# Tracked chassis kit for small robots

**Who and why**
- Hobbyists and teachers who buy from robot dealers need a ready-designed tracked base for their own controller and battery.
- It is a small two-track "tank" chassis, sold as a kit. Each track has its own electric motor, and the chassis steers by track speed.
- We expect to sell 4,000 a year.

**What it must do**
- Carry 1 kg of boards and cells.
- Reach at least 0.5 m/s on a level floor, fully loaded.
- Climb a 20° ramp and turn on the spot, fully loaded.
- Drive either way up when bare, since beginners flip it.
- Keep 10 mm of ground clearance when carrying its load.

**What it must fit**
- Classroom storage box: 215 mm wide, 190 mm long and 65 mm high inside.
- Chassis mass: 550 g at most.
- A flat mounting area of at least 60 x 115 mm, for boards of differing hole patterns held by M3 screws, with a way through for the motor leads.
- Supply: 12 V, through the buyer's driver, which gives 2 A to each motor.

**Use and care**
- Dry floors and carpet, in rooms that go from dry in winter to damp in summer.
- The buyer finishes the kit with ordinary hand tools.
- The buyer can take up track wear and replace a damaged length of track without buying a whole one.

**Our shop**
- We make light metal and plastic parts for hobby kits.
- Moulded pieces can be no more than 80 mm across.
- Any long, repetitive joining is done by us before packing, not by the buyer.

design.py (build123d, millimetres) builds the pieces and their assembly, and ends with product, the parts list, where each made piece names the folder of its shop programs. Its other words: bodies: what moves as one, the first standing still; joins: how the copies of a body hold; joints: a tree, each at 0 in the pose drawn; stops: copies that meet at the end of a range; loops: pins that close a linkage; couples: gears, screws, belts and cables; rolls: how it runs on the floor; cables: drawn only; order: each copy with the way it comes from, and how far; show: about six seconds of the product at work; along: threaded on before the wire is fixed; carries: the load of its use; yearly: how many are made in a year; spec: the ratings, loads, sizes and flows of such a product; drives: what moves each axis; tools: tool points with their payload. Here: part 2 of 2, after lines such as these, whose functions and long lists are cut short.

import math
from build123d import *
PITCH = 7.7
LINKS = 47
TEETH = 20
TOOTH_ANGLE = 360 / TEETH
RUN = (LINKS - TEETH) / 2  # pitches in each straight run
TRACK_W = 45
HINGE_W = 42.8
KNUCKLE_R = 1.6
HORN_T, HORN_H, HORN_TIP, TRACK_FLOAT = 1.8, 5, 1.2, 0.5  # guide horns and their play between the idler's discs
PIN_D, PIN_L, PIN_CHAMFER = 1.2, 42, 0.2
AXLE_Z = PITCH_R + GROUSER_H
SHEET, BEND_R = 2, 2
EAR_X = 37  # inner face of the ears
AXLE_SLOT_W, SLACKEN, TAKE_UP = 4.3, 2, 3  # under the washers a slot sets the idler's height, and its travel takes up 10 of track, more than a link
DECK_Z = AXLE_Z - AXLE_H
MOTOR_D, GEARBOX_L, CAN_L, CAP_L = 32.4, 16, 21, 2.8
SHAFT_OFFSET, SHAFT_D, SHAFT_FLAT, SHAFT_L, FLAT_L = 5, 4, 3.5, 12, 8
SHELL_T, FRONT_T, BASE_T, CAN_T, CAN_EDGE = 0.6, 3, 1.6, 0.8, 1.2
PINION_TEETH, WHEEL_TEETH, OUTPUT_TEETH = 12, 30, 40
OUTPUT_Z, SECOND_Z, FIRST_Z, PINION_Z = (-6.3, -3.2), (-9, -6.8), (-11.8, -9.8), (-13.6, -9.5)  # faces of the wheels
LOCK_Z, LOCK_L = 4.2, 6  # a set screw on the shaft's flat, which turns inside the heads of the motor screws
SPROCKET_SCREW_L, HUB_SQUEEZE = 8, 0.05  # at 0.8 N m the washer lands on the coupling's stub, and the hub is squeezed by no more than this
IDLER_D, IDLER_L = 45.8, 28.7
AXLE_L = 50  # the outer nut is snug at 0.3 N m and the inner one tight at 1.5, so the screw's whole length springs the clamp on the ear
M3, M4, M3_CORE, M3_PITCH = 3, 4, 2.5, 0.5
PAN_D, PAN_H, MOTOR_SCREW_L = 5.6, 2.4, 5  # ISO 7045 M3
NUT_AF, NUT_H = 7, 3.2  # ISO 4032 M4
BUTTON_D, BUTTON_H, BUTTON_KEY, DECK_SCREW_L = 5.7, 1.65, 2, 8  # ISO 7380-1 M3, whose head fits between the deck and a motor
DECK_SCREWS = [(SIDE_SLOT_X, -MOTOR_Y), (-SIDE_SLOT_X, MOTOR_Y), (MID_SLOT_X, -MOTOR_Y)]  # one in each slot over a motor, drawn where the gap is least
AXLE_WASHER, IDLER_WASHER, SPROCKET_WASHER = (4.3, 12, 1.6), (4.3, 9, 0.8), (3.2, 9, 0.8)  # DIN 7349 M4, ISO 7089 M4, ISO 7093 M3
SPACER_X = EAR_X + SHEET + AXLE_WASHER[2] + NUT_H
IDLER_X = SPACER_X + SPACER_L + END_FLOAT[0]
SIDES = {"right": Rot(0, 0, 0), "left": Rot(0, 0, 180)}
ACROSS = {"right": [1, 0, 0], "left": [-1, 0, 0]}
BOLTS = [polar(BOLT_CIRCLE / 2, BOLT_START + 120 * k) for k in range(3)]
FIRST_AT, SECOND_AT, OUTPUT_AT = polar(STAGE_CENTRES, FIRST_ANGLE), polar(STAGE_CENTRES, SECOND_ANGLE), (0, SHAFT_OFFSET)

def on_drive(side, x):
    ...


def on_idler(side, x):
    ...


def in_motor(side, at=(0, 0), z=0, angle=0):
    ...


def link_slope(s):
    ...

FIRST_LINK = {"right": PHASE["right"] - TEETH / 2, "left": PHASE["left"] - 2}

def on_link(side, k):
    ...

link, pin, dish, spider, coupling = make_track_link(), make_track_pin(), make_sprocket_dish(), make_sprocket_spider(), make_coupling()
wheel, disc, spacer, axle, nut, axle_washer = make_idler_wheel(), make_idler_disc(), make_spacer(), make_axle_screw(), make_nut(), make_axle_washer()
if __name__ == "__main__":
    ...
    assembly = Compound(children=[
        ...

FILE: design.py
        *[on_idler(s, x) * nut for s in SIDES for x in (SPACER_X - NUT_H, EAR_X - AXLE_WASHER[2] - NUT_H)],  # Axle nut
        *[on_idler(s, x) * axle_washer for s in SIDES for x in (EAR_X + SHEET, EAR_X - AXLE_WASHER[2])],  # Axle washer
        *[on_link(s, k) * link for s in SIDES for k in range(LINKS)],  # Track link
        *[on_link(s, k) * Pos(HINGE_W - PIN_L, 0, 0) * Rot(0, 90, 0) * pin for s in SIDES for k in range(LINKS)],  # Track pin
    ])


RPM, RATED_TORQUE, STALL_TORQUE = 350, 0.1, 0.35  # at 12 V: 0.9 m/s unloaded, or 4 N a track at 0.6 m/s and 14 N at stall; the torques are estimates
GEARMOTOR = f"spur gearbox motor 33GB-520, 12 V, {RPM} rpm, {RATED_TORQUE} N m, 1.5 A at stall"
MOTOR_PARTS = {  # copies in one unit, material, finish, grams
    "Gearbox shell": (1, "steel", "zinc steel", 14), "Gearbox front": (1, "brass", "nickel", 14), "Output bush": (1, "sintered bronze", "bronze", 1), "Gear pin": (2, "steel", "steel", 0.4),
    "Output shaft": (1, "steel", "steel", 2.6), "Output gear": (1, "steel", "steel", 4.3), "Second gear": (1, "steel", "steel", 2.4), "First gear": (1, "acetal", "white plastic", 0.4),
    "Motor pinion": (1, "brass", "brass", 0.5), "Rotor": (1, "steel", "steel", 12.6), "Winding": (1, "copper", "copper", 6), "Commutator": (1, "copper", "copper", 0.8),
    "Motor can": (1, "steel", "zinc steel", 17.5), "Magnet": (2, "ferrite", "dark grey plastic", 6.7), "Rotor bush": (2, "sintered bronze", "bronze", 0.2),
    "End cap": (1, "PA6", "black plastic", 2.3), "Terminal": (2, "brass", "brass", 0.2), "Brush": (2, "carbon", "black plastic", 0.1),
}
MOTOR_THREADS = {"Gearbox front": {"threads": [{"male": False, "d": M3, "pitch": M3_PITCH, "from": [*at, 0], "to": [*at, -FRONT_T]} for at in BOLTS]}}
GREY, BLACK = "#4a5262 plastic", "#26272b plastic"
STAGES = [("second gear", "drive", -OUTPUT_TEETH / PINION_TEETH, "Second gear", "Output gear"),
          ("first gear", "second gear", -WHEEL_TEETH / PINION_TEETH, "First gear", "Second gear"),
          ("rotor", "first gear", -WHEEL_TEETH / PINION_TEETH, "Motor pinion", "First gear")]
SHOW_RUN, SHOW_STEPS = 8.25, 22
HINGE_RANGE = (-68, 9)  # a free link against the one behind it, until they meet: inward, outward
CLOSING_SWING = -45  # the last link is swung down into the track from this angle


def copies(side, name, each=1):
    first = list(SIDES).index(side) * each
    return [f"{name}-{first + k + 1}" for k in range(each)]


def one(side, name):
    return copies(side, name)[0]


def point(place):
    return list(place.position)


def way(place, *vector):
    return list((place * Pos(*vector)).position - place.position)


def outward(side):
    """From a side's sprocket toward its idler."""
    return [0, ACROSS[side][0], 0]


def hinge_angle(s):
    return (link_slope(s) - link_slope(s - 1) + 180) % 360 - 180


def link_body(side, k):
    return f"{side} link {k + 1}"


def side_bodies(side):
    return {
        f"{side} sprocket": [one(side, n) for n in ("Output shaft", "Output gear", "Coupling", "Lock screw", "Sprocket dish", "Sprocket spider", "Sprocket washer", "Sprocket screw")],
        f"{side} second gear": [one(side, "Second gear")],
        f"{side} first gear": [one(side, "First gear")],
        f"{side} rotor": [one(side, n) for n in ("Rotor", "Motor pinion", "Commutator", "Winding")],
        f"{side} axle": [*[one(side, n) for n in ("Axle screw", "Spacer", "Idler washer")], *copies(side, "Axle nut", 2), *copies(side, "Axle washer", 2)],
        f"{side} idler": [one(side, "Idler wheel"), one(side, "Idler disc")],
        **{link_body(side, k): list(pair) for k, pair in enumerate(zip(copies(side, "Track link", LINKS), copies(side, "Track pin", LINKS)))},
    }


def hinge(side, name, on, moves, place, **more):
    return {"name": f"{side} {name}", "type": "hinge", "on": on, "moves": moves, "at": point(place), "axis": ACROSS[side], **more}


def pin_place(side, k):
    return on_link(side, k) * Pos(HINGE_W / 2, 0, 0)


def side_joints(side):
    """Drive, gear train, tensioner, idler and the track's hinges, each link pinned to the one before."""
    return [
        hinge(side, "drive", "frame", f"{side} sprocket", on_drive(side, EAR_X)),
        hinge(side, "second gear", "frame", f"{side} second gear", in_motor(side, SECOND_AT, SECOND_Z[1])),
        hinge(side, "first gear", "frame", f"{side} first gear", in_motor(side, FIRST_AT, FIRST_Z[1])),
        hinge(side, "rotor", "frame", f"{side} rotor", in_motor(side, z=-GEARBOX_L)),
        # With its inner nut slackened the axle slides in the ear's slot. A new track stops it here; the slot runs on by TAKE_UP for swell and wear.
        {"name": f"{side} tension", "type": "slide", "on": "frame", "moves": f"{side} axle", "at": point(on_idler(side, EAR_X + SHEET / 2)), "axis": outward(side), "range": [-SLACKEN, 0],
         "holds_by": [copies(side, "Axle washer", 2)[1], "Plate-1"]},
        hinge(side, "idler", f"{side} axle", f"{side} idler", on_idler(side, IDLER_X + IDLER_L / 2)),
        # No link is fastened to the sprocket: its teeth drive whichever ten links lie in them, without end, and the track turns the idler by friction.
        {"name": f"{side} track float", "type": "slide", "on": f"{side} sprocket", "moves": link_body(side, 0), "at": point(pin_place(side, 0)), "axis": ACROSS[side], "range": [-TRACK_FLOAT, TRACK_FLOAT]},
        *[hinge(side, f"hinge {k + 1}", link_body(side, k - 1), link_body(side, k), pin_place(side, k), limp=True,
                range=[end - hinge_angle(FIRST_LINK[side] + k) for end in HINGE_RANGE]) for k in range(1, LINKS)],
    ]


def link_at(side, s):
    """The number of the link that lies s pitches past the top of the sprocket."""
    return round(s - FIRST_LINK[side]) % LINKS


def side_stops(side):
    link = copies(side, "Track link", LINKS)[link_at(side, RUN + TEETH / 4)]
    return [*[{"joint": f"{side} track float", "at": at, "between": [link, one(side, disc)]} for at, disc in ((-TRACK_FLOAT, "Idler wheel"), (TRACK_FLOAT, "Idler disc"))],
            {"joint": f"{side} tension", "at": -SLACKEN, "between": [one(side, "Axle screw"), "Plate-1"]},
            {"joint": f"{side} tension", "at": 0, "between": [one(side, "Idler wheel"), link]}]


def track_pose(side, run):
    """The joints of one side when its track has run on by so many pitches."""
    start, turn = FIRST_LINK[side], -run * TOOTH_ANGLE
    pose = {f"{side} drive": turn, f"{side} idler": turn, f"{side} track float": 0}
    slack = (link_at(side, RUN / 2 - ACROSS[side][0] * SHOW_RUN / 2), link_at(side, (LINKS + RUN) / 2 - ACROSS[side][0] * SHOW_RUN / 2))  # one hinge in each run finds its own angle
    pose |= {f"{side} hinge {k + 1}": hinge_angle(start + k + run) - hinge_angle(start + k) for k in range(1, LINKS) if k not in slack}
    return {name: round(value, 2) for name, value in pose.items()}


def deck_order():
    """The deck's screws go in before the motors cover their heads."""
    screws, nuts = [[f"{name}-{k + 1}" for k in range(len(DECK_SCREWS))] for name in ("Deck screw", "Deck nut")]
    return [{"put": screws, "from": [0, 0, 1], "travel": 12}, {"put": nuts, "from": [0, 0, -1], "travel": 10}]


def idler_order(side):
    """The idlers go on before the motors, while a socket still reaches their inner nuts."""
    out, inward = ACROSS[side], [-v for v in ACROSS[side]]
    nuts, washers = copies(side, "Axle nut", 2), copies(side, "Axle washer", 2)
    return [
        {"group": f"{side} idler", "steps": [
            {"put": [one(side, "Idler wheel")]},
            {"put": [one(side, "Idler disc")], "from": out, "travel": 10},
            {"put": [one(side, "Spacer")], "from": inward, "travel": 35},
            {"put": [one(side, "Idler washer")], "from": out, "travel": 5},
            {"put": [one(side, "Axle screw")], "from": out, "travel": 55},
            *[{"put": [c], "from": inward, "travel": 25} for c in (nuts[0], washers[0])]]},
        {"put": [f"@{side} idler"], "from": out, "travel": 15},
        *[{"put": [c], "from": inward, "travel": 9} for c in (washers[1], nuts[1])],
    ]


def drive_order(side):
    out, inward = ACROSS[side], [-v for v in ACROSS[side]]
    return [
        {"put": [c for name, (each, *_) in MOTOR_PARTS.items() for c in copies(side, name, each)], "path": [[v * (SHAFT_L + 2) for v in inward], [0, 0, 40]]},
        {"put": copies(side, "Motor screw", len(BOLTS)), "from": out, "travel": 10},
        {"put": [one(side, "Coupling")], "from": out, "travel": 15},
        {"put": [one(side, "Lock screw")], "from": way(on_drive(side, 0), 1, 0, 0), "travel": 12},
        {"group": f"{side} sprocket", "steps": [{"put": [one(side, "Sprocket dish")]}, {"put": [one(side, "Sprocket spider")], "from": out, "travel": 10}]},
        {"put": [f"@{side} sprocket"], "from": out, "travel": 20},
        {"put": [one(side, "Sprocket washer")], "from": out, "travel": 25},
        {"put": [one(side, "Sprocket screw")], "from": out, "travel": 35},
    ]


def track_order(side):
    links, pins = copies(side, "Track link", LINKS), copies(side, "Track pin", LINKS)
    last = link_at(side, (LINKS + RUN) / 2)  # the closing link, in the middle of the lower run
    steps = []
    for k in [(last + n) % LINKS for n in range(1, LINKS)]:
        steps += [{"put": [links[k]], "from": way(on_link(side, k), 0, 0, 1), "travel": 12}, {"put": [pins[k]], "from": ACROSS[side], "travel": TRACK_W}]
    closing_pin, place = steps.pop(1), on_link(side, last)
    swing = {"at": point(place), "axis": ACROSS[side], "angle": CLOSING_SWING}
    path = [way(place * Rot(CLOSING_SWING, 0, 0), 0, 1.5 * KNUCKLE_R, 0), way(place, 0, 0, -AXLE_Z / 2), way(place, TRACK_W + 5, 0, 0)]
    # The closing pins go in with the axle slid inward, so that the slack hinges' holes line up; it is then drawn out to the track and its inner nut tightened.
    slack = {c: [-SLACKEN * v for v in outward(side)] for body in ("axle", "idler") for c in side_bodies(side)[f"{side} {body}"]}
    return [*steps, {"put": [links[last]], "turn": swing, "path": path}, {"put": [pins[last]], "from": ACROSS[side], "travel": TRACK_W, "aside": slack}, {**closing_pin, "aside": slack}]


product = {
    "name": "Tracked robot chassis",
    "yearly": 4000,
    "pieces": {
        "Plate": {"folder": "plate", "material": "aluminium 5052-H32", "finish": "#767988 anodised aluminium"},
        "Track link": {"folder": "track_link", "material": "PA6", "finish": BLACK},
        "Track pin": {"folder": "track_pin", "material": "stainless steel 304", "finish": "stainless steel"},
        "Sprocket dish": {"folder": "sprocket_dish", "material": "ABS", "finish": GREY},
        "Sprocket spider": {"folder": "sprocket_spider", "material": "ABS", "finish": GREY},
        "Idler wheel": {"folder": "idler_wheel", "material": "ABS", "finish": BLACK},
        "Idler disc": {"folder": "idler_disc", "material": "ABS", "finish": BLACK},
        "Coupling": {"folder": "coupling", "material": "aluminium 6061-T6", "finish": "aluminium"},
        "Spacer": {"folder": "spacer", "material": "brass C360", "finish": "nickel"},
        **{name: {"bought": GEARMOTOR, "material": material, "finish": finish, "grams": grams, **MOTOR_THREADS.get(name, {})} for name, (_, material, finish, grams) in MOTOR_PARTS.items()},
        "Deck screw": {"bought": f"button-head screw ISO7380-1 M3x{DECK_SCREW_L}, zinc steel", "material": "steel", "finish": "zinc steel", "grams": 0.7,
                       "threads": [{"male": True, "d": M3, "pitch": M3_PITCH, "from": [0, 0, 0], "to": [0, 0, -DECK_SCREW_L]}]},
        "Deck nut": {"bought": "ISO4032 M3", "finish": "zinc steel"},
        # The next three kinds of M3 screw are bought with a nylon locking patch (DIN 267-28); they are listed plain
        "Motor screw": {"bought": f"ISO7045 M3x{MOTOR_SCREW_L}", "finish": "zinc steel"},
        "Lock screw": {"bought": f"ISO4026 M3x{LOCK_L}", "finish": "blackened steel"},
        "Sprocket screw": {"bought": f"ISO4762 M3x{SPROCKET_SCREW_L}", "finish": "zinc steel"},
        "Sprocket washer": {"bought": "large or penny washer ISO7093 M3, 9 x 0.8, zinc steel", "material": "mild steel", "finish": "zinc steel", "grams": 0.35},
        "Idler washer": {"bought": "ISO7089 M4", "finish": "zinc steel"},
        "Axle screw": {"bought": f"ISO4762 M4x{AXLE_L}", "finish": "blackened steel"},
        "Axle nut": {"bought": "ISO4032 M4", "finish": "zinc steel"},
        "Axle washer": {"bought": "heavy washer DIN7349 M4, 12 x 1.6, 200 HV, zinc steel", "material": "steel", "finish": "zinc steel", "grams": 1.24},
    },
    "bodies": {"frame": ["Plate-1"], **side_bodies("right"), **side_bodies("left")},
    "joins": [*[[pin, link, "press"] for s in SIDES for pin, link in zip(copies(s, "Track pin", LINKS), copies(s, "Track link", LINKS))],
              *[[one(s, a), one(s, b), "glue"] for s in SIDES for a, b in (("Idler disc", "Idler wheel"), ("Sprocket spider", "Sprocket dish"))]],
    "joints": [joint for s in SIDES for joint in side_joints(s)],
    "stops": [stop for s in SIDES for stop in side_stops(s)],
    "loops": [{"between": [link_body(s, LINKS - 1), link_body(s, 0)], "at": point(pin_place(s, 0)), "axis": ACROSS[s]} for s in SIDES],
    "couples": [{"follows": f"{s} {follows}", "drive": f"{s} {drive}", "ratio": ratio, "between": [one(s, a), one(s, b)]} for s in SIDES for follows, drive, ratio, a, b in STAGES],
    "drives": [{"joint": f"{s} drive", "by": [one(s, "Motor can"), one(s, "Output shaft")], "rated": RATED_TORQUE, "peak": STALL_TORQUE, "speed": 6 * RPM} for s in SIDES],
    "tools": [{"on": "Plate-1", "at": [0, 0, DECK_Z + SHEET], "payload_kg": 1}],
    "carries": [{"on": ["Plate-1"], "newtons": 10}],
    # Supply: one rail of 6 to 12 V DC, 3 A at most, from the buyer's battery through a switch, a fuse and a two-channel H-bridge of 2 A a channel.
    # Each motor takes 0.1 A unloaded and about 1.5 A at stall on its own channel: tag, leaf, brush, commutator, winding, and back by the other brush and tag.
    "cables": [],
    "order": [{"put": ["Plate-1"]}, *deck_order(), *[step for order in (idler_order, drive_order, track_order) for s in SIDES for step in order(s)]],
    "rolls": {"along": [0, 1, 0], "wheels": []},
    "show": [{"move": {"roll": run * PITCH, **track_pose("right", run), **track_pose("left", -run)}, "seconds": 3 / SHOW_STEPS, "steady": True}
             for run in (SHOW_RUN * (1 - abs(k) / SHOW_STEPS) for k in range(1 - SHOW_STEPS, SHOW_STEPS + 1))],
    "spec": {"size": [193, 163, 60], "grams": 480, "volts": 12, "loads": [{"joint": f"{s} drive", "newton_metres": STALL_TORQUE} for s in SIDES]},
}
